**Product**
An open cassette (a carrying rack) for 25 dicing frames of the 200 mm wafer size.

**Who needs it and why**
Wafer-dicing lines move framed wafers between the tape mounter, saw, UV station and die bonder. Operators carry full cassettes by hand; machines draw the frames out one at a time.

**Must fit**
- Steel frames: 276 mm over the side flats, 296 mm over the round edges, 250 mm bore, 1.2 mm thick, up to 210 g with wafer
- 25 slots at 6.35 mm pitch; slot floors 277 to 278.5 mm apart
- Flat elevator tables; the first slot's height can be taught

**Targets**
- At least 4 mm of support under each side of a frame pushed fully sideways
- Accept frames arriving 2 mm above or below mid-slot
- Fore-and-aft play at most 3 mm when secured
- Hold all frames at 30 degrees of tilt and with the mouth straight down; release with one finger, at most 12 N
- At most 320 x 320 x 215 mm, frames included, standing on a machine or shelf
- Empty mass at most 3 kg
- Carried in one hand; 250 N lift without lasting set
- Stack three high, full, each slipping less than 1 mm on the one below
- Stand flat within 0.2 mm

**Environment**
- Cleanroom; traces of deionised water, isopropanol wiping, drying at 80 °C
- Only the steel frame may be touched, never tape or wafer
- Worn or broken small parts changed on site with hexagon keys and pliers

**Volume and maker**
- 3,000 a year
- An aluminium machining shop; moulded pieces up to 150 mm long only; assembly by hand with a small press

**Design reasoning**

**What the frames and the lift ask for**

Twenty-five frames at 210 g weigh 5.25 kg, or 51.5 N. With a cassette near 2.6 kg, the hand lifts about 77 N, so the 250 N target is a factor of three. The bottom cassette of a stack carries two full ones, about 153 N.

The slots span 24 × 6.35 = 152.4 mm. The machine needs a clear mouth, and the frame's round edge may stand out of the rack. I make the rack 276 mm long and let a 296 mm frame project 10 mm at each end.

**Two ribbed walls, not a moulded box**

A moulded body would be far over the 150 mm limit. Moulded slot combs fail too: 25 slots span more than 150 mm, so each comb would need a joint that adds its error to the pitch. Aluminium walls joined by cross members remain.

The grooves are 7 mm deep with floors 278 mm apart. A frame pushed against one floor still has 276 − 264 − 7 = 5 mm of rib at the other side. Behind the grooves I leave 5 mm, so each wall is 12 mm thick and the rack 288 mm wide. Using the full 320 mm would add 16 mm to each wall and about 4.4 kg.

Ribs are 1.5 mm thick and grooves 4.85 mm wide. At the mouth, both faces of each rib are bevelled down to a 0.3 mm land. The opening is then 6.05 mm, and a 1.2 mm frame may arrive 2.4 mm off the middle. A 5 mm chamfer on the wall's nose helps it in sideways.

**Stopping the frame at the rear**

A bar across the back would have to stand behind a rim that already projects 10 mm, and it would not centre the frame. Instead, an upright acetal strip sits in a slot across the ribs of each wall. It meets the rim 128 mm from the centre line, where the rim's tangent is 30 degrees off the direction of travel. A 30 degree bevel there gives the rim a face to land on, and the two strips centre the frame.

With the rear end down, each strip takes 51.5 / 2 / 0.5 = 51 N. The slot's floor and rear flank carry it, so the two M3 screws only keep the strip in. From 20 to 80 °C, acetal outgrows aluminium by about 0.75 mm over the 144 mm between screws. The upper screw therefore has a slot with 1 mm of travel each way.

**Keeping the frames in at the front**

A drop-in rod would need over 150 mm of free height to pull out, and could get lost. A door across the mouth would swing through the machine's space. I choose a 3 mm spring wire, bent into a tall bracket and hinged in the left wall. Open, its upright parks in a channel in the wall's outer face, 0.3 mm inside the width. Shut, it has swung 310 degrees round the nose and stands across all 25 slots.

The shut position is 8 degrees past the line from pivot to frame centre. The frames' push passes about 6 mm from the pivot axis, on the side that drives the lower arm further into a hook in the wall. With the mouth down, the frames wedge between the wire and the far groove floors. Only 0.615 of the wire's force points rearward, so it takes 51.5 / 0.615 = 84 N. At 30 degrees of tilt it takes 42 N.

The free upright is bowed, so when fitted it pinches the wall with an estimated 27 N. The lower arm clicks into a 0.3 mm notch when open, and climbs a 20 degree ramp into the hook when shut. A 0.8 mm lip under the hook keeps the arm up when the load spreads the bracket.

**One hand on top, nothing above the stacking face**

A fixed handle would prevent stacking. A single folding one would let the rack swing sideways about its hinge. Two folding handles on rods 40 mm apart form a triangle when their grips are held together, and the hand can steady the load.

They fold into a channel-shaped top tray. Its 12 mm depth is a 3 mm floor, 0.5 mm clearance, the 8 mm handle and 0.5 mm below the stacking face. The load path at 250 N:

- Handle grip, 125 N at the middle of 88 mm: 2,750 N·mm, about 30 MPa in glass-filled nylon, which breaks near 100 MPa when moist.
- Rod, with the handle slid to one side: 62.5 N × 8.2 mm / 2.65 mm³ = 193 MPa, against 760 MPa yield for half-hard stainless.
- Tray at the rod holes: 125 N × 112 mm / 298 mm³ = 47 MPa, against 170 MPa yield for 6063-T6.

Four M3 screws pass this load to the walls, 62.5 N each.

**Standing and stacking**

Only the walls' bottom edges touch the table. Two 16 x 6 mm bottom bars tie them together, 1 mm above the table and 3 mm below the first shelf. The stacking pins are M4x8 cap screws, one in each wall's top edge. Their 7 mm heads enter 7.4 mm sockets in the cassette above, countersunk to 9.8 mm to find them. The socket is 5 mm deep and the head 4 mm proud, so the edges carry the weight.

**Making 3,000 a year**

That is 150,000 grooves. Cut from solid, they would turn 38% of each wall into chips. Both walls are therefore sawn from one ribbed 6063 extrusion, and milling finishes the grooves from the bottom edge so that the pitch does not depend on the die. Black anodising covers the faces on which frames and wire slide.

The tray is sawn from a channel extrusion and the bars from flat bar, both milled to the same 264 mm. The strips are sawn acetal. The handles are moulded and fit the 150 mm limit; one shape serves both sides, turned over. Rods are cut from drawn stainless, and the stopper is bent on a wire bender.

**Bought parts**

Twelve M3x16 and four M3x12 cap screws have their heads sunk 0.2 mm below the outer faces. Four M4x2.5 set screws trap the rods. Two M4x8 cap screws are the stacking pins.

**Order of assembly**

1. Screw in the stacking pins with thread locker.
2. Lay the strips against their rear flanks and screw them in from outside.
3. Lay the handles in the tray, push the rods through and close the holes with set screws and thread locker.
4. Stand the walls on a flat table with bars and tray between them, and tighten crosswise with thread locker.
5. Insert the stopper's lower tip and spring the upper one in.
6. Try every slot with a gauge frame.

**Check against the brief**

- Slots: met; 25 at 6.35 mm, floors 278 mm apart.
- Side support: met, 5 mm.
- Arrival height: met, 2.4 mm either way.
- Fore-and-aft play: met standing level, 2.2 mm with the frame against the far groove floor. Tilted, the frames bow the wire and the play grows. With the mouth down it is missed: even clamped at both ends, the wire bows 84 × 180³ / (384 × 185,000 × 4) = 1.7 mm, which gives 2.2 + 1.7 / 0.615 = 5 mm. At 30 degrees of tilt, 42 N bows it half as far, and 3.6 mm is a miss too. The upright must be thicker; by how much has to be worked out, as the finger force rises with it and only 1.5 mm of wall lies between its parking channel and the grooves.
- Holding at 30 degrees and mouth down: to be tested. I estimate 680 MPa in the wire with the mouth down, against a yield near 1,250 MPa. A jolt of about 1.7 g would bring it near that yield, by estimate. This stays open: the buyer must say what jolts to expect, and the thicker wire must be sized for them.
- Finger force: to be tested; estimated 4 N, and 9 N with dry friction, both for the 3 mm wire.
- Size: met with the handles folded; 288 mm wide, 190 mm high over the pins, 298 mm long including the frames' play. Raised for carrying, the handles reach about 240 mm.
- Mass: met, 2.56 kg.
- One-handed lift of 250 N: met by the stresses above. The 79 mm between a handle's legs is snug for a large gloved hand and needs a trial.
- Stacking: met with 7 mm screw heads; each cassette can slide 0.4 mm from end to end on the one below, about 0.7 mm at the corners when it also turns. With the smallest screw heads allowed, 6.78 mm, it is 1.02 mm at the corners, a narrow miss. The sockets must therefore shrink to 7.3 mm, with a tolerance that keeps them under 7.39 mm.
- Flat within 0.2 mm: to be tested; it depends on assembly.
- Water, isopropanol and 80 °C: materials chosen for it, to be tested.
- Cleanroom: not shown. The wire runs dry on the anodised wall, and the particles that it and the frames rub off have to be counted before release.
- Touching only the frame: open until the buyer confirms that the tape is trimmed to under 262 mm across, since the ribs reach to 131 mm from the frame's centre.
- Service: met for strips, handles and stacking pins, which come off with hexagon keys, and for the wire, with pliers. Pressed-in pins would miss it, so they are cap screws, which costs a tapped hole in each wall.

Between its end positions the stopper holds nothing, so it must be pushed until it clicks. I do not accept that without a warning, as steel frames could slide out onto someone's feet. The tray's floor is therefore laser-marked at both ends, beside the handles, in letters 8 mm high: CLICK WIRE SHUT BEFORE LIFTING.

I accept these trade-offs:

- It sweeps 27 mm outside the wall while it swings.
- The lower tip's bend is tight for spring wire.
- Only 1.8 mm of wall lies under the strips' screw heads.
- The handles have no spring or latch and are laid back by hand.

The model that follows still has the 3 mm wire and the 7.4 mm sockets. Next, I size the thicker wire and try it with 25 frames; release waits for this.

design.py (build123d, millimetres) builds the pieces and their assembly, and ends with product, the parts list, where each made piece names the folder of its shop programs. Its other words: bodies: what moves as one, the first standing still; joins: how the copies of a body hold; joints: a tree, each at 0 in the pose drawn; holds_by: the pair that keeps a setting, or hand, or load; flexible: thin and springy; stops: copies that meet at the end of a range; order: each copy with the way it comes from, and how far; show: about six seconds of the product at work; carries: the load of its use; yearly: how many are made in a year; spec: the ratings, loads, sizes and flows of such a product.

FILE: design.py
"""Dicing frame cassette, 25 slots for 200 mm film frames. The rear end is y = 0; frames go in from +y."""
from math import asin, cos, degrees, radians, sqrt, tan

from build123d import *


# Body
WIDTH, LENGTH, HEIGHT, PLATE_T = 288, 276, 186, 12
SPAN, MIDDLE = WIDTH - 2 * PLATE_T, LENGTH / 2
CORNER_R, NOSE_CHAMFER, EDGE_R = 2.5, 5, 0.5

# Frame slots 200, for the film frame 200: 276 over flats, 296 across, 1.2 thick
FRAME_FLATS, FRAME_R, SIDE_PLAY = 276, 148, 2
SLOTS, PITCH, RIB_T, BOTTOM_BAND = 25, 6.35, 1.5, 10
GROOVE_W, GROOVE_DEPTH = PITCH - RIB_T, (FRAME_FLATS + SIDE_PLAY - SPAN) / 2
GROOVE_ZS = [BOTTOM_BAND + GROOVE_W / 2 + i * PITCH for i in range(SLOTS)]
RIB_LAND, MOUTH_X, MOUTH_ANGLE = 0.3, 6.5, 30  # lead-in: both faces of each rib are bevelled, from root to tip
MOUTH_W = PITCH - RIB_LAND

# M3 cap screws, sunk in the plates' outer faces
SCREW_D, SCREW_CORE, SCREW_HOLE = 3, 2.5, 3.4
COUNTERBORE_D, COUNTERBORE_DEPTH = 6, 3.2
BODY_SCREW_L, STOP_SCREW_L = 16, 12
THREAD_DEPTH, CORE_DEPTH = 8.5, 10
DRILL_POINT = 118

# Top tray, with the handle rods between M4 set screws
TRAY_W, TRAY_H, TRAY_WALL, TRAY_FLOOR = 112, 12, 6, 3
TRAY_Z = HEIGHT - TRAY_H
TRAY_SCREW_YS = [-(TRAY_W - TRAY_WALL) / 2, (TRAY_W - TRAY_WALL) / 2]
SET_D, SET_CORE = 4, 3.3
SET_L, SET_THREAD = 2.5, 3.6  # flush, the screws seat in the threads' run-out and centre the rod, 3.5 in each wall
ROD_D, ROD_X, ROD_Z, ROD_L = 3, 20, 181.5, TRAY_W - 2 * SET_L

# Bottom bars
BAR_W, BAR_T, BAR_Z, BAR_YS = 16, 6, 4, [22, 156]  # 3 below the tape of the lowest frame
BAR_SCREW_YS = [-4, 4]

# Rear stops: a frame that meets them lies at mid-length
STOP_W, STOP_T, STOP_L, STOP_Z = 10, 12, 164, 88
STOP_BEVEL, STOP_ANGLE = 1, 30  # the face on which the frames' rims land
STOP_X = SPAN / 2 + GROOVE_DEPTH - STOP_T / 2
STOP_Y = round(MIDDLE - sqrt(FRAME_R ** 2 - (STOP_X - STOP_T / 2 + STOP_BEVEL) ** 2) - STOP_W / 2, 1)
STOP_SCREW_ZS = [-72, 72]
STOP_FLOAT = 2  # the upper screw's travel in its slot: the acetal outgrows the plate by 0.75 at 80 C
SEAT_W, SEAT_TOP = STOP_W + 0.4, 180
SEAT_Y = STOP_Y + (SEAT_W - STOP_W) / 2  # the stop lies against the seat's rear flank

# Stacking pins: M4 cap screws, whose heads stand proud
PIN_D, PIN_CORE, PIN_L = 4, 3.3, 8
PIN_HEAD_D, PIN_PROUD = 7, 4
PIN_THREAD, PIN_CORE_DEPTH = 9, 11
SOCKET_D, SOCKET_DEPTH, SOCKET_SINK_D = 7.4, 5, 9.8  # takes the pin of the cassette below

# Wire stopper, and its steps, channel, notch and hook in the left plate
WIRE_D, BEND_R, ARM, TOP_ARM_Z = 3, 4.5, 31.5, 183
PIVOT_X, PIVOT_Y, STEP_Y, TOP_STEP_Z = -5.5, 256, 220, 178
LOW_STEP_Z, CHANNEL_W, CHANNEL_DEPTH = 4, 11, 3.5
PIVOT_D, PIVOT_DEPTH, LOW_PIVOT_DEPTH, PIVOT_SINK_D = 3.2, 8.5, 5.2, 6.6  # both holes are blind
LOW_TIP_Z, TIP_CHAMFER = 8.5, 0.3
TIP_BEND_R = WIRE_D  # the lower tip's bend is hardly loaded, and as tight as the wire's wrap test (EN 10270-3)
CAMBER, OVERBEND = 11, 0.6  # degrees, in the free upright and at its ends: fitted, it is straight and pinches with 27 N
NOTCH_R, NOTCH_DEPTH = 2.5, 0.3  # the lower arm slides on its step and clicks into this when open
LOW_ARM_Z = LOW_STEP_Z + NOTCH_DEPTH - WIRE_D / 2
TOP_TIP_Z = TOP_STEP_Z - PIVOT_DEPTH - ((PIVOT_D - WIRE_D) / 2 + TIP_CHAMFER) / tan(radians(DRILL_POINT / 2))
TOUCH_R = ARM - BEND_R / 4  # where the lower bend meets the channel's floor
OPEN = -90 - degrees(asin((PLATE_T - CHANNEL_DEPTH + WIRE_D / 2 + PIVOT_X) / TOUCH_R))  # the arms' heading from +x
SHUT = -49  # past the line to the frames' centre: their push seats the lower arm in the hook
# Shut, the lower arm rises along a ramp into the hook, whose lip keeps it up when the frames spread the arms
HOOK_W, HOOK_Y, HOOK_ROOT_R, HOOK_FROM = 3, 252.5, 4.5, 2.5
HOOK_LIP, HOOK_RISE, HOOK_RAMP = 0.8, 0.6, 20
RAMP_SLOPE = tan(radians(HOOK_RAMP))
RAMP_FOOT = (HOOK_RISE + WIRE_D / 2 * (1 / cos(radians(HOOK_RAMP)) - 1)) / RAMP_SLOPE  # from the shut arm's middle

# Handles
HANDLE_W, REACH, HANDLE_BAR, HANDLE_T, HANDLE_R = 97, 54, 9, 8, 12
GRIP_SLANT, BOSS_D, BOSS_L = 5, 7, 10  # the leg at the loading end is the longer one
WALL, POCKET_R = 2, 0.8
LEG_RIB_T, LEG_RIB_X, GRIP_RIB_T, GRIP_RIB_Y = 1.5, 30, 1.2, 15
WEB, EYE_D, DRAFT = 2, 3.2, 1
SLOPE = tan(radians(GRIP_SLANT))
TIP_X = REACH + (HANDLE_W / 2 - HANDLE_R) * SLOPE - EDGE_R
DROOP = degrees(asin((ROD_Z - HANDLE_T / 2 - TRAY_Z - TRAY_FLOOR) / TIP_X))  # the grip lies on the tray
HANDLE_SWING = 180 + DROOP - degrees(asin(HANDLE_T / (2 * ROD_X)))  # until it lies on the other one
CARRY = 107  # the grips meet at their longer legs, in one hand

# (y, z) of the screws in each plate
BODY_SCREWS = [(MIDDLE + y, TRAY_Z + TRAY_H / 2) for y in TRAY_SCREW_YS]
BODY_SCREWS += [(bar + y, BAR_Z) for bar in BAR_YS for y in BAR_SCREW_YS]
STOP_SCREWS = [(STOP_Y, STOP_Z + z) for z in STOP_SCREW_ZS]

ABOVE, BELOW = (Align.CENTER, Align.CENTER, Align.MIN), (Align.CENTER, Align.CENTER, Align.MAX)


def drilled(d, depth):
    """What a drill takes out below z = 0, with its point."""
    point = d / 2 / tan(radians(DRILL_POINT / 2))
    with BuildPart() as hole:
        with BuildSketch(Plane.XZ):
            Polygon((0, 0), (0, -depth - point), (d / 2, -depth), (d / 2, 0), align=None)
        revolve(axis=Axis.Z)
    return hole.part


def end_faces(ys, z):
    """The screws' places on both ends of a cross member."""
    return [Plane((s * SPAN / 2, y, z), z_dir=(s, 0, 0)) for s in (-1, 1) for y in ys]


def mouth():
    """The flare at the loading end of a groove: across the end face, then along the nose chamfer and out past the rib tips."""
    with BuildPart() as flare:
        with BuildSketch(Plane.XZ.offset(-LENGTH)):
            SlotCenterToCenter(2 * MOUTH_X, MOUTH_W)
        extrude(amount=NOSE_CHAMFER, taper=MOUTH_ANGLE)
        with BuildSketch(Plane((NOSE_CHAMFER, LENGTH, 0), x_dir=(0, 0, 1), z_dir=(-1, -1, 0))):
            RegularPolygon(MOUTH_W / 2, 4)
        extrude(amount=2 * NOSE_CHAMFER)
    return flare.part


def make_plain_plate():
    """The right plate: rib tips at x = 0, outer face toward +x."""
    flare, pin_hole = mouth(), drilled(PIN_CORE, PIN_CORE_DEPTH)
    with BuildPart() as plate:
        with BuildSketch(Plane.YZ) as outline:
            Rectangle(LENGTH, HEIGHT, align=Align.MIN)
            fillet(outline.vertices().group_by(Axis.Y)[-1], CORNER_R)
        extrude(amount=PLATE_T)
        # Nose chamfer at the loading end
        with BuildSketch():
            Polygon((0, LENGTH - NOSE_CHAMFER), (NOSE_CHAMFER, LENGTH), (0, LENGTH), align=None)
        extrude(amount=HEIGHT, mode=Mode.SUBTRACT)
        # Grooves, and the rear stop's seat across them
        with BuildSketch(Plane.YZ):
            with Locations([(MIDDLE, z) for z in GROOVE_ZS]):
                Rectangle(LENGTH, GROOVE_W)
            with Locations((SEAT_Y, 0)):
                SlotOverall(2 * SEAT_TOP, SEAT_W, rotation=90)
        extrude(amount=GROOVE_DEPTH, mode=Mode.SUBTRACT)
        with Locations([(0, 0, z) for z in GROOVE_ZS]):
            add(flare, mode=Mode.SUBTRACT)
        # Screw holes, and the slot for the stop's upper screw
        with Locations([Plane((PLATE_T, y, z), z_dir=(1, 0, 0)) for y, z in BODY_SCREWS + STOP_SCREWS[:1]]):
            CounterBoreHole(SCREW_HOLE / 2, COUNTERBORE_D / 2, COUNTERBORE_DEPTH, PLATE_T)
        for width, depth in (SCREW_HOLE, PLATE_T), (COUNTERBORE_D, COUNTERBORE_DEPTH):
            with BuildSketch(Plane.YZ.offset(PLATE_T)):
                with Locations(STOP_SCREWS[1]):
                    SlotCenterToCenter(STOP_FLOAT, width, rotation=90)
            extrude(amount=-depth, mode=Mode.SUBTRACT)
        # Stacking pin above, socket below
        with Locations((PLATE_T / 2, MIDDLE, HEIGHT)):
            add(pin_hole, mode=Mode.SUBTRACT)
            Hole(PIN_D / 2, PIN_THREAD)
        with Locations(Plane((PLATE_T / 2, MIDDLE, 0), z_dir=(0, 0, -1))):
            CounterSinkHole(SOCKET_D / 2, SOCKET_SINK_D / 2, SOCKET_DEPTH, 90)
    return plate.part


def make_stopper_plate():
    """The left plate: the other hand of the plain one, with room for the stopper."""
    plain, pivot_hole = make_plain_plate(), drilled(PIVOT_D, PIVOT_DEPTH)
    across_arm = Plane(Location((PIVOT_X, PIVOT_Y, 0), (0, 0, SHUT)) * Plane.YZ.location)
    with BuildPart() as plate:
        add(plain.mirror(Plane.YZ))
        # Step for the upper arm
        with BuildSketch(Plane.YZ):
            with Locations((STEP_Y, TOP_STEP_Z)):
                RectangleRounded(LENGTH, HEIGHT, CORNER_R, align=Align.MIN)
        extrude(amount=-PLATE_T, mode=Mode.SUBTRACT)
        # Step for the lower arm, which leaves a land for the hook
        with BuildSketch() as step:
            Polygon((-PLATE_T, STEP_Y), (-HOOK_W, STEP_Y), (-HOOK_W, HOOK_Y), (0, HOOK_Y), (0, LENGTH), (-PLATE_T, LENGTH), align=None)
            fillet(step.vertices().group_by(Axis.Y)[0].sort_by(Axis.X)[-1], HOOK_ROOT_R)
        extrude(amount=LOW_STEP_Z, mode=Mode.SUBTRACT)
        # Channel in which the open stopper parks
        with Locations((-PLATE_T, STEP_Y, 0)):
            Box(CHANNEL_DEPTH, CHANNEL_W, HEIGHT, align=Align.MIN, mode=Mode.SUBTRACT)
        # Pivot holes and notch
        with Locations((PIVOT_X, PIVOT_Y, TOP_STEP_Z)):
            add(pivot_hole, mode=Mode.SUBTRACT)
        with Locations(Plane((PIVOT_X, PIVOT_Y, LOW_STEP_Z), z_dir=(0, 0, -1))):
            CounterSinkHole(PIVOT_D / 2, PIVOT_SINK_D / 2, LOW_PIVOT_DEPTH, 90)
        with Locations(Location((PIVOT_X, PIVOT_Y, LOW_STEP_Z + NOTCH_DEPTH - NOTCH_R), (0, 0, OPEN))):
            Cylinder(NOTCH_R, ARM, rotation=(0, 90, 0), align=ABOVE, mode=Mode.SUBTRACT)
        # Hook: lip, ramp and seat, cut along the shut arm
        with BuildSketch(across_arm.offset(HOOK_FROM)) as hook:
            Polygon((-WIRE_D / 2, HOOK_LIP), (RAMP_FOOT, HOOK_LIP), (RAMP_FOOT, LOW_STEP_Z),
                    (-WIRE_D / 2, LOW_STEP_Z + (RAMP_FOOT + WIRE_D / 2) * RAMP_SLOPE), align=None)
            fillet(hook.vertices().group_by(Axis.X)[0], WIRE_D / 2)
        extrude(amount=PLATE_T, mode=Mode.SUBTRACT)
    return plate.part


def make_tray():
    core = drilled(SCREW_CORE, CORE_DEPTH)
    with BuildPart() as tray:
        with BuildSketch(Plane.YZ) as section:
            Rectangle(TRAY_W, TRAY_H, align=(Align.CENTER, Align.MIN))
            with Locations((0, TRAY_FLOOR)):
                Rectangle(TRAY_W - 2 * TRAY_WALL, TRAY_H, align=(Align.CENTER, Align.MIN), mode=Mode.SUBTRACT)
            fillet(section.vertices(), EDGE_R)
        extrude(amount=SPAN / 2, both=True)
        with Locations(end_faces(TRAY_SCREW_YS, TRAY_H / 2)):
            add(core, mode=Mode.SUBTRACT)
            Hole(SCREW_D / 2, THREAD_DEPTH)
        # Rod holes, tapped from outside
        with Locations([Plane((x, s * TRAY_W / 2, ROD_Z - TRAY_Z), z_dir=(0, s, 0))
                        for x in (-ROD_X, ROD_X) for s in (-1, 1)]):
            Hole(SET_CORE / 2, TRAY_WALL)
            Hole(SET_D / 2, SET_THREAD)
    return tray.part


def make_bottom_bar():
    core = drilled(SCREW_CORE, CORE_DEPTH)
    with BuildPart() as bar:
        with BuildSketch(Plane.YZ):
            RectangleRounded(BAR_W, BAR_T, EDGE_R)
        extrude(amount=SPAN / 2, both=True)
        with Locations(end_faces(BAR_SCREW_YS, 0)):
            add(core, mode=Mode.SUBTRACT)
            Hole(SCREW_D / 2, THREAD_DEPTH)
    return bar.part


def make_rear_stop():
    """The right stop; turned end for end, it is the left one."""
    with BuildPart() as stop:
        with BuildSketch():
            Rectangle(STOP_T, STOP_W)
            with Locations((-STOP_T / 2, STOP_W / 2)):
                Polygon((0, 0), (0, -STOP_BEVEL / tan(radians(STOP_ANGLE))), (STOP_BEVEL, 0), align=None, mode=Mode.SUBTRACT)
        extrude(amount=STOP_L / 2, both=True)
        with Locations([Plane((0, 0, z), z_dir=(1, 0, 0)) for z in STOP_SCREW_ZS]):
            Hole(SCREW_D / 2)
    return stop.part


def slanted_box(reach, half):
    """Corners of the handle's outline, or of its opening."""
    return (-HANDLE_T, -half), (reach - half * SLOPE, -half), (reach + half * SLOPE, half), (-HANDLE_T, half)


def make_handle():
    """A ribbed U of H section with a slanted grip. It turns about y, and the mould parts at z = 0."""
    eye_r, outer, inner = HANDLE_T / 2, HANDLE_W / 2, HANDLE_W / 2 - HANDLE_BAR
    with BuildPart() as handle:
        with BuildSketch() as plan:
            Polygon(*slanted_box(REACH, outer), align=None)
            fillet(plan.vertices().sort_by(Axis.X)[-2:], HANDLE_R)
            Polygon(*slanted_box(REACH - HANDLE_BAR, inner), align=None, mode=Mode.SUBTRACT)
            fillet(plan.vertices(Select.LAST).sort_by(Axis.X)[-2:], HANDLE_R - HANDLE_BAR)
        extrude(amount=eye_r)
        # Pockets between the eyes and the cross ribs
        with BuildSketch(Plane.XY.offset(WEB / 2)) as pockets:
            add(plan.sketch)
            offset(amount=-WALL)
            split(bisect_by=Plane.YZ.offset(BOSS_D / 2))
            with Locations((LEG_RIB_X, 0)):
                Rectangle(LEG_RIB_T, HANDLE_W, mode=Mode.SUBTRACT)
            with Locations((REACH, -GRIP_RIB_Y), (REACH, GRIP_RIB_Y)):
                Rectangle(2 * HANDLE_BAR, GRIP_RIB_T, mode=Mode.SUBTRACT)
            fillet([v for v in pockets.vertices() if v.X < LEG_RIB_X + WALL or abs(v.Y) < GRIP_RIB_Y + WALL], POCKET_R)
        extrude(amount=eye_r, mode=Mode.SUBTRACT)
        draft(handle.faces().filter_by(Plane.XY, reverse=True), Plane.XY, DRAFT)
        _, floors, rims = handle.faces().filter_by(Plane.XY).group_by(Axis.Z)
        fillet(floors.edges() + rims.edges(), EDGE_R)
        mirror(about=Plane.XY)
        # Round ends, bosses and eyes
        with BuildSketch(Plane.XZ):
            Circle(eye_r)
            Rectangle(2 * REACH, 2 * HANDLE_T, align=(Align.MIN, Align.CENTER))
        extrude(amount=HANDLE_W, both=True, mode=Mode.INTERSECT)
        with Locations(Plane.XZ.offset((outer + inner) / 2), Plane.XZ.offset(-(outer + inner) / 2)):
            Cylinder(BOSS_D / 2, BOSS_L)
            Cylinder(EYE_D / 2, BOSS_L, mode=Mode.SUBTRACT)
    return handle.part


def make_handle_rod():
    with BuildPart() as rod:
        Cylinder(ROD_D / 2, ROD_L)
    return rod.part


def make_stopper():
    """Both tips lie on the z axis, and the arms point along +x."""
    with BuildPart() as stopper:
        with BuildLine(Plane.XZ):
            FilletPolyline((0, LOW_TIP_Z), (0, LOW_ARM_Z), (ARM, LOW_ARM_Z), (ARM, TOP_ARM_Z), (0, TOP_ARM_Z),
                           (0, TOP_TIP_Z), radius=[TIP_BEND_R, BEND_R, BEND_R, BEND_R])
        with BuildSketch(Plane.XY.offset(LOW_TIP_Z)):
            Circle(WIRE_D / 2)
        sweep()
        chamfer(stopper.faces().filter_by(Plane.XY).edges(), TIP_CHAMFER)
    return stopper.part


def make_cap_screw(length, d=SCREW_D, head_d=5.5, head_h=3, key=2.5, key_depth=1.6):
    with BuildPart() as screw:
        Cylinder(head_d / 2, head_h, align=ABOVE)
        Cylinder(d / 2, length, align=BELOW)
        rims = screw.edges().filter_by(GeomType.CIRCLE).sort_by(Axis.Z)
        chamfer([rims[0], rims[-1]], d / 10)
        with BuildSketch(Plane.XY.offset(head_h)):
            RegularPolygon(key / 2, 6, major_radius=False)
        extrude(amount=-key_depth, mode=Mode.SUBTRACT)
    return screw.part


def make_set_screw(key=2, key_depth=1.5):
    with BuildPart() as screw:
        Cylinder(SET_D / 2, SET_L, align=BELOW)
        chamfer(screw.edges().sort_by(Axis.Z)[0], SET_D / 10)
        with BuildSketch():
            RegularPolygon(key / 2, 6, major_radius=False)
        extrude(amount=-key_depth, mode=Mode.SUBTRACT)
    return screw.part


if __name__ == "__main__":
    bar, stop, handle, rod = make_bottom_bar(), make_rear_stop(), make_handle(), make_handle_rod()
    pin, set_screw = make_cap_screw(PIN_L, PIN_D, PIN_HEAD_D, PIN_PROUD, key=3, key_depth=2), make_set_screw()
    body_screw, stop_screw = make_cap_screw(BODY_SCREW_L), make_cap_screw(STOP_SCREW_L)
    sides, head_x = (-1, 1), WIDTH / 2 - COUNTERBORE_DEPTH
    assembly = Compound(children=[
        Location((-SPAN / 2, 0, 0)) * make_stopper_plate(),  # Stopper plate-1
        Location((SPAN / 2, 0, 0)) * make_plain_plate(),  # Plain plate-1
        Location((0, MIDDLE, TRAY_Z)) * make_tray(),  # Tray-1
        *[Location((0, y, BAR_Z)) * bar for y in BAR_YS],  # Bottom bar
        *[Location((s * STOP_X, STOP_Y, STOP_Z), (0, 90 - s * 90, 0)) * stop for s in sides],  # Rear stop
        Location((-ROD_X, MIDDLE, ROD_Z), (0, 180 - DROOP, 0)) * handle,  # Handle-1
        Location((ROD_X, MIDDLE, ROD_Z), (0, DROOP, 0)) * handle,  # Handle-2
        *[Location((s * ROD_X, MIDDLE, ROD_Z), (90, 0, 0)) * rod for s in sides],  # Handle rod
        *[Location((s * (SPAN + PLATE_T) / 2, MIDDLE, HEIGHT)) * pin for s in sides],  # Stacking pin
        Location((PIVOT_X - SPAN / 2, PIVOT_Y, 0), (0, 0, OPEN)) * make_stopper(),  # Stopper-1
        *[Location((s * head_x, y, z), (0, s * 90, 0)) * body_screw for s in sides for y, z in BODY_SCREWS],  # Body screw
        *[Location((s * head_x, y, z), (0, s * 90, 0)) * stop_screw for s in sides for y, z in STOP_SCREWS],  # Stop screw
        *[Location((x, MIDDLE + s * TRAY_W / 2, ROD_Z), (-s * 90, 0, 0)) * set_screw
          for s in sides for x in (-ROD_X, ROD_X)],  # Set screw
    ])


def copies(name, first, last):
    return [f"{name}-{i}" for i in range(first, last + 1)]


ANODISED = {"material": "aluminium 6063-T6", "finish": "black anodised"}
STAINLESS = {"material": "stainless steel 304", "finish": "stainless steel"}
LEFT, RIGHT, REAR, FRONT, UP = [-1, 0, 0], [1, 0, 0], [0, -1, 0], [0, 1, 0], [0, 0, 1]
TO_SHUT = 360 + OPEN - SHUT
PIVOT, PARKED = Vector(PIVOT_X - SPAN / 2, PIVOT_Y, HEIGHT / 2), Vector(RIGHT).rotate(Axis.Z, OPEN)

product = {
    "name": "Dicing frame cassette, 200 mm, 25 slots",
    "yearly": 3000,
    "pieces": {
        "Stopper plate": {"folder": "stopper_plate", **ANODISED},
        "Plain plate": {"folder": "plain_plate", **ANODISED},
        "Tray": {"folder": "tray", **ANODISED},  # floor laser-marked at both ends: CLICK WIRE SHUT BEFORE LIFTING
        "Bottom bar": {"folder": "bottom_bar", **ANODISED},
        "Rear stop": {"folder": "rear_stop", "material": "acetal (POM)", "finish": "black plastic"},
        "Handle": {"folder": "handle", "material": "PA6-GF30", "finish": "black plastic"},
        "Handle rod": {"folder": "handle_rod", **STAINLESS},  # drawn half hard, yield 760 MPa
        "Stacking pin": {"bought": f"ISO4762 M{PIN_D}x{PIN_L}", **STAINLESS},
        "Stopper": {"folder": "stopper", "material": "stainless spring steel 301", "finish": "stainless steel", "flexible": True},
        "Body screw": {"bought": f"ISO4762 M{SCREW_D}x{BODY_SCREW_L}", **STAINLESS},
        "Stop screw": {"bought": f"ISO4762 M{SCREW_D}x{STOP_SCREW_L}", **STAINLESS},
        "Set screw": {"bought": f"ISO4026 M{SET_D}x{SET_L}", **STAINLESS},
    },
    "bodies": {"rack": ["Plain plate-1"], "left handle": ["Handle-1"], "right handle": ["Handle-2"], "wire": ["Stopper-1"]},
    # The set screws, body screws and stacking pins take thread locker
    "joins": [],
    "joints": [
        {"name": "left fold", "type": "hinge", "on": "rack", "moves": "left handle", "at": [-ROD_X, MIDDLE, ROD_Z],
         "axis": FRONT, "range": [0, HANDLE_SWING], "holds_by": "hand"},
        {"name": "right fold", "type": "hinge", "on": "rack", "moves": "right handle", "at": [ROD_X, MIDDLE, ROD_Z],
         "axis": REAR, "range": [0, HANDLE_SWING], "holds_by": "hand"},
        # Open, the lower arm sits in the notch; shut, in the seat of the hook
        {"name": "stopper", "type": "hinge", "on": "rack", "moves": "wire", "at": [PIVOT_X - SPAN / 2, PIVOT_Y, TOP_STEP_Z],
         "axis": [0, 0, -1], "range": [0, TO_SHUT], "holds_by": ["Stopper-1", "Stopper plate-1"]},
    ],
    "stops": [
        {"joint": "left fold", "at": 0, "between": ["Handle-1", "Tray-1"]},
        {"joint": "right fold", "at": 0, "between": ["Handle-2", "Tray-1"]},
        {"joint": "left fold", "at": HANDLE_SWING, "between": ["Handle-1", "Handle-2"]},
        {"joint": "right fold", "at": HANDLE_SWING, "between": ["Handle-2", "Handle-1"]},
        {"joint": "stopper", "at": 0, "between": ["Stopper-1", "Stopper plate-1"]},
        {"joint": "stopper", "at": TO_SHUT, "between": ["Stopper-1", "Stopper plate-1"]},
    ],
    "order": [
        {"group": "top", "steps": [
            {"put": ["Tray-1"]},
            {"put": copies("Handle", 1, 2), "from": UP, "travel": 20},
            {"put": copies("Handle rod", 1, 2), "from": REAR, "travel": 120},
            {"put": copies("Set screw", 1, 2), "from": REAR, "travel": 10},
            {"put": copies("Set screw", 3, 4), "from": FRONT, "travel": 10}]},
        {"group": "left side", "steps": [
            {"put": ["Stopper plate-1"]},
            {"put": ["Stacking pin-1"], "from": UP, "travel": 15},
            {"put": ["Rear stop-1"], "from": RIGHT, "travel": 20},
            {"put": copies("Stop screw", 1, 2), "from": LEFT, "travel": 25}]},
        {"put": ["Plain plate-1"]},
        {"put": ["Stacking pin-2"], "from": UP, "travel": 15},
        {"put": ["Rear stop-2"], "from": LEFT, "travel": 20},
        {"put": copies("Stop screw", 3, 4), "from": RIGHT, "travel": 25},
        {"put": copies("Bottom bar", 1, 2), "from": LEFT, "travel": 20},
        {"put": ["@top"], "from": LEFT, "travel": 20},
        {"put": copies("Body screw", 7, 12), "from": RIGHT, "travel": 25},
        {"put": ["@left side"], "from": LEFT, "travel": 30},
        {"put": copies("Body screw", 1, 6), "from": LEFT, "travel": 25},
        # The lower tip goes in first, then the upper one is sprung over its step into its hole with 65 N
        {"put": ["Stopper-1"], "from": LEFT, "travel": 20},
    ],
    "show": [
        {"move": {"stopper": TO_SHUT}, "seconds": 2},
        {"move": {"left fold": CARRY, "right fold": CARRY}, "seconds": 1.5},
        {"move": {"left fold": 0, "right fold": 0}, "seconds": 1.2},
        {"move": {"stopper": 0}, "seconds": 1.5},
    ],
    "carries": [{"on": ["Stopper plate-1", "Plain plate-1"], "newtons": 200}],  # 25 frames, and two full cassettes on top
    "spec": {
        "size": [WIDTH, LENGTH, HEIGHT + PIN_PROUD], "grams": 2560, "wafer": 200, "range_c": [15, 80],
        "mates": [["Stopper plate-1", "frame slots 200"],
                  ["Plain plate-1", "frame slots 200", [0, LENGTH, GROOVE_ZS[SLOTS // 2]], FRONT]],
        "loads": [
            # 250 N on the raised handles, given along their folded legs and upward on the tray
            {"on": "Handle-1", "newtons": 125, "way": LEFT, "at": [-ROD_X - REACH + HANDLE_BAR, MIDDLE, ROD_Z]},
            {"on": "Handle-2", "newtons": 125, "way": RIGHT, "at": [ROD_X + REACH - HANDLE_BAR, MIDDLE, ROD_Z]},
            {"on": "Tray-1", "newtons": 250, "way": UP},
            # Mouth down, 25 frames wedge 84 N onto the upright, toward its pivots: as 47 N at its middle
            {"on": "Stopper-1", "newtons": 47, "way": list(-PARKED), "at": list(PIVOT + PARKED * ARM)},
            # A finger on the stopper
            {"joint": "stopper", "newtons": 25}],
    },
}
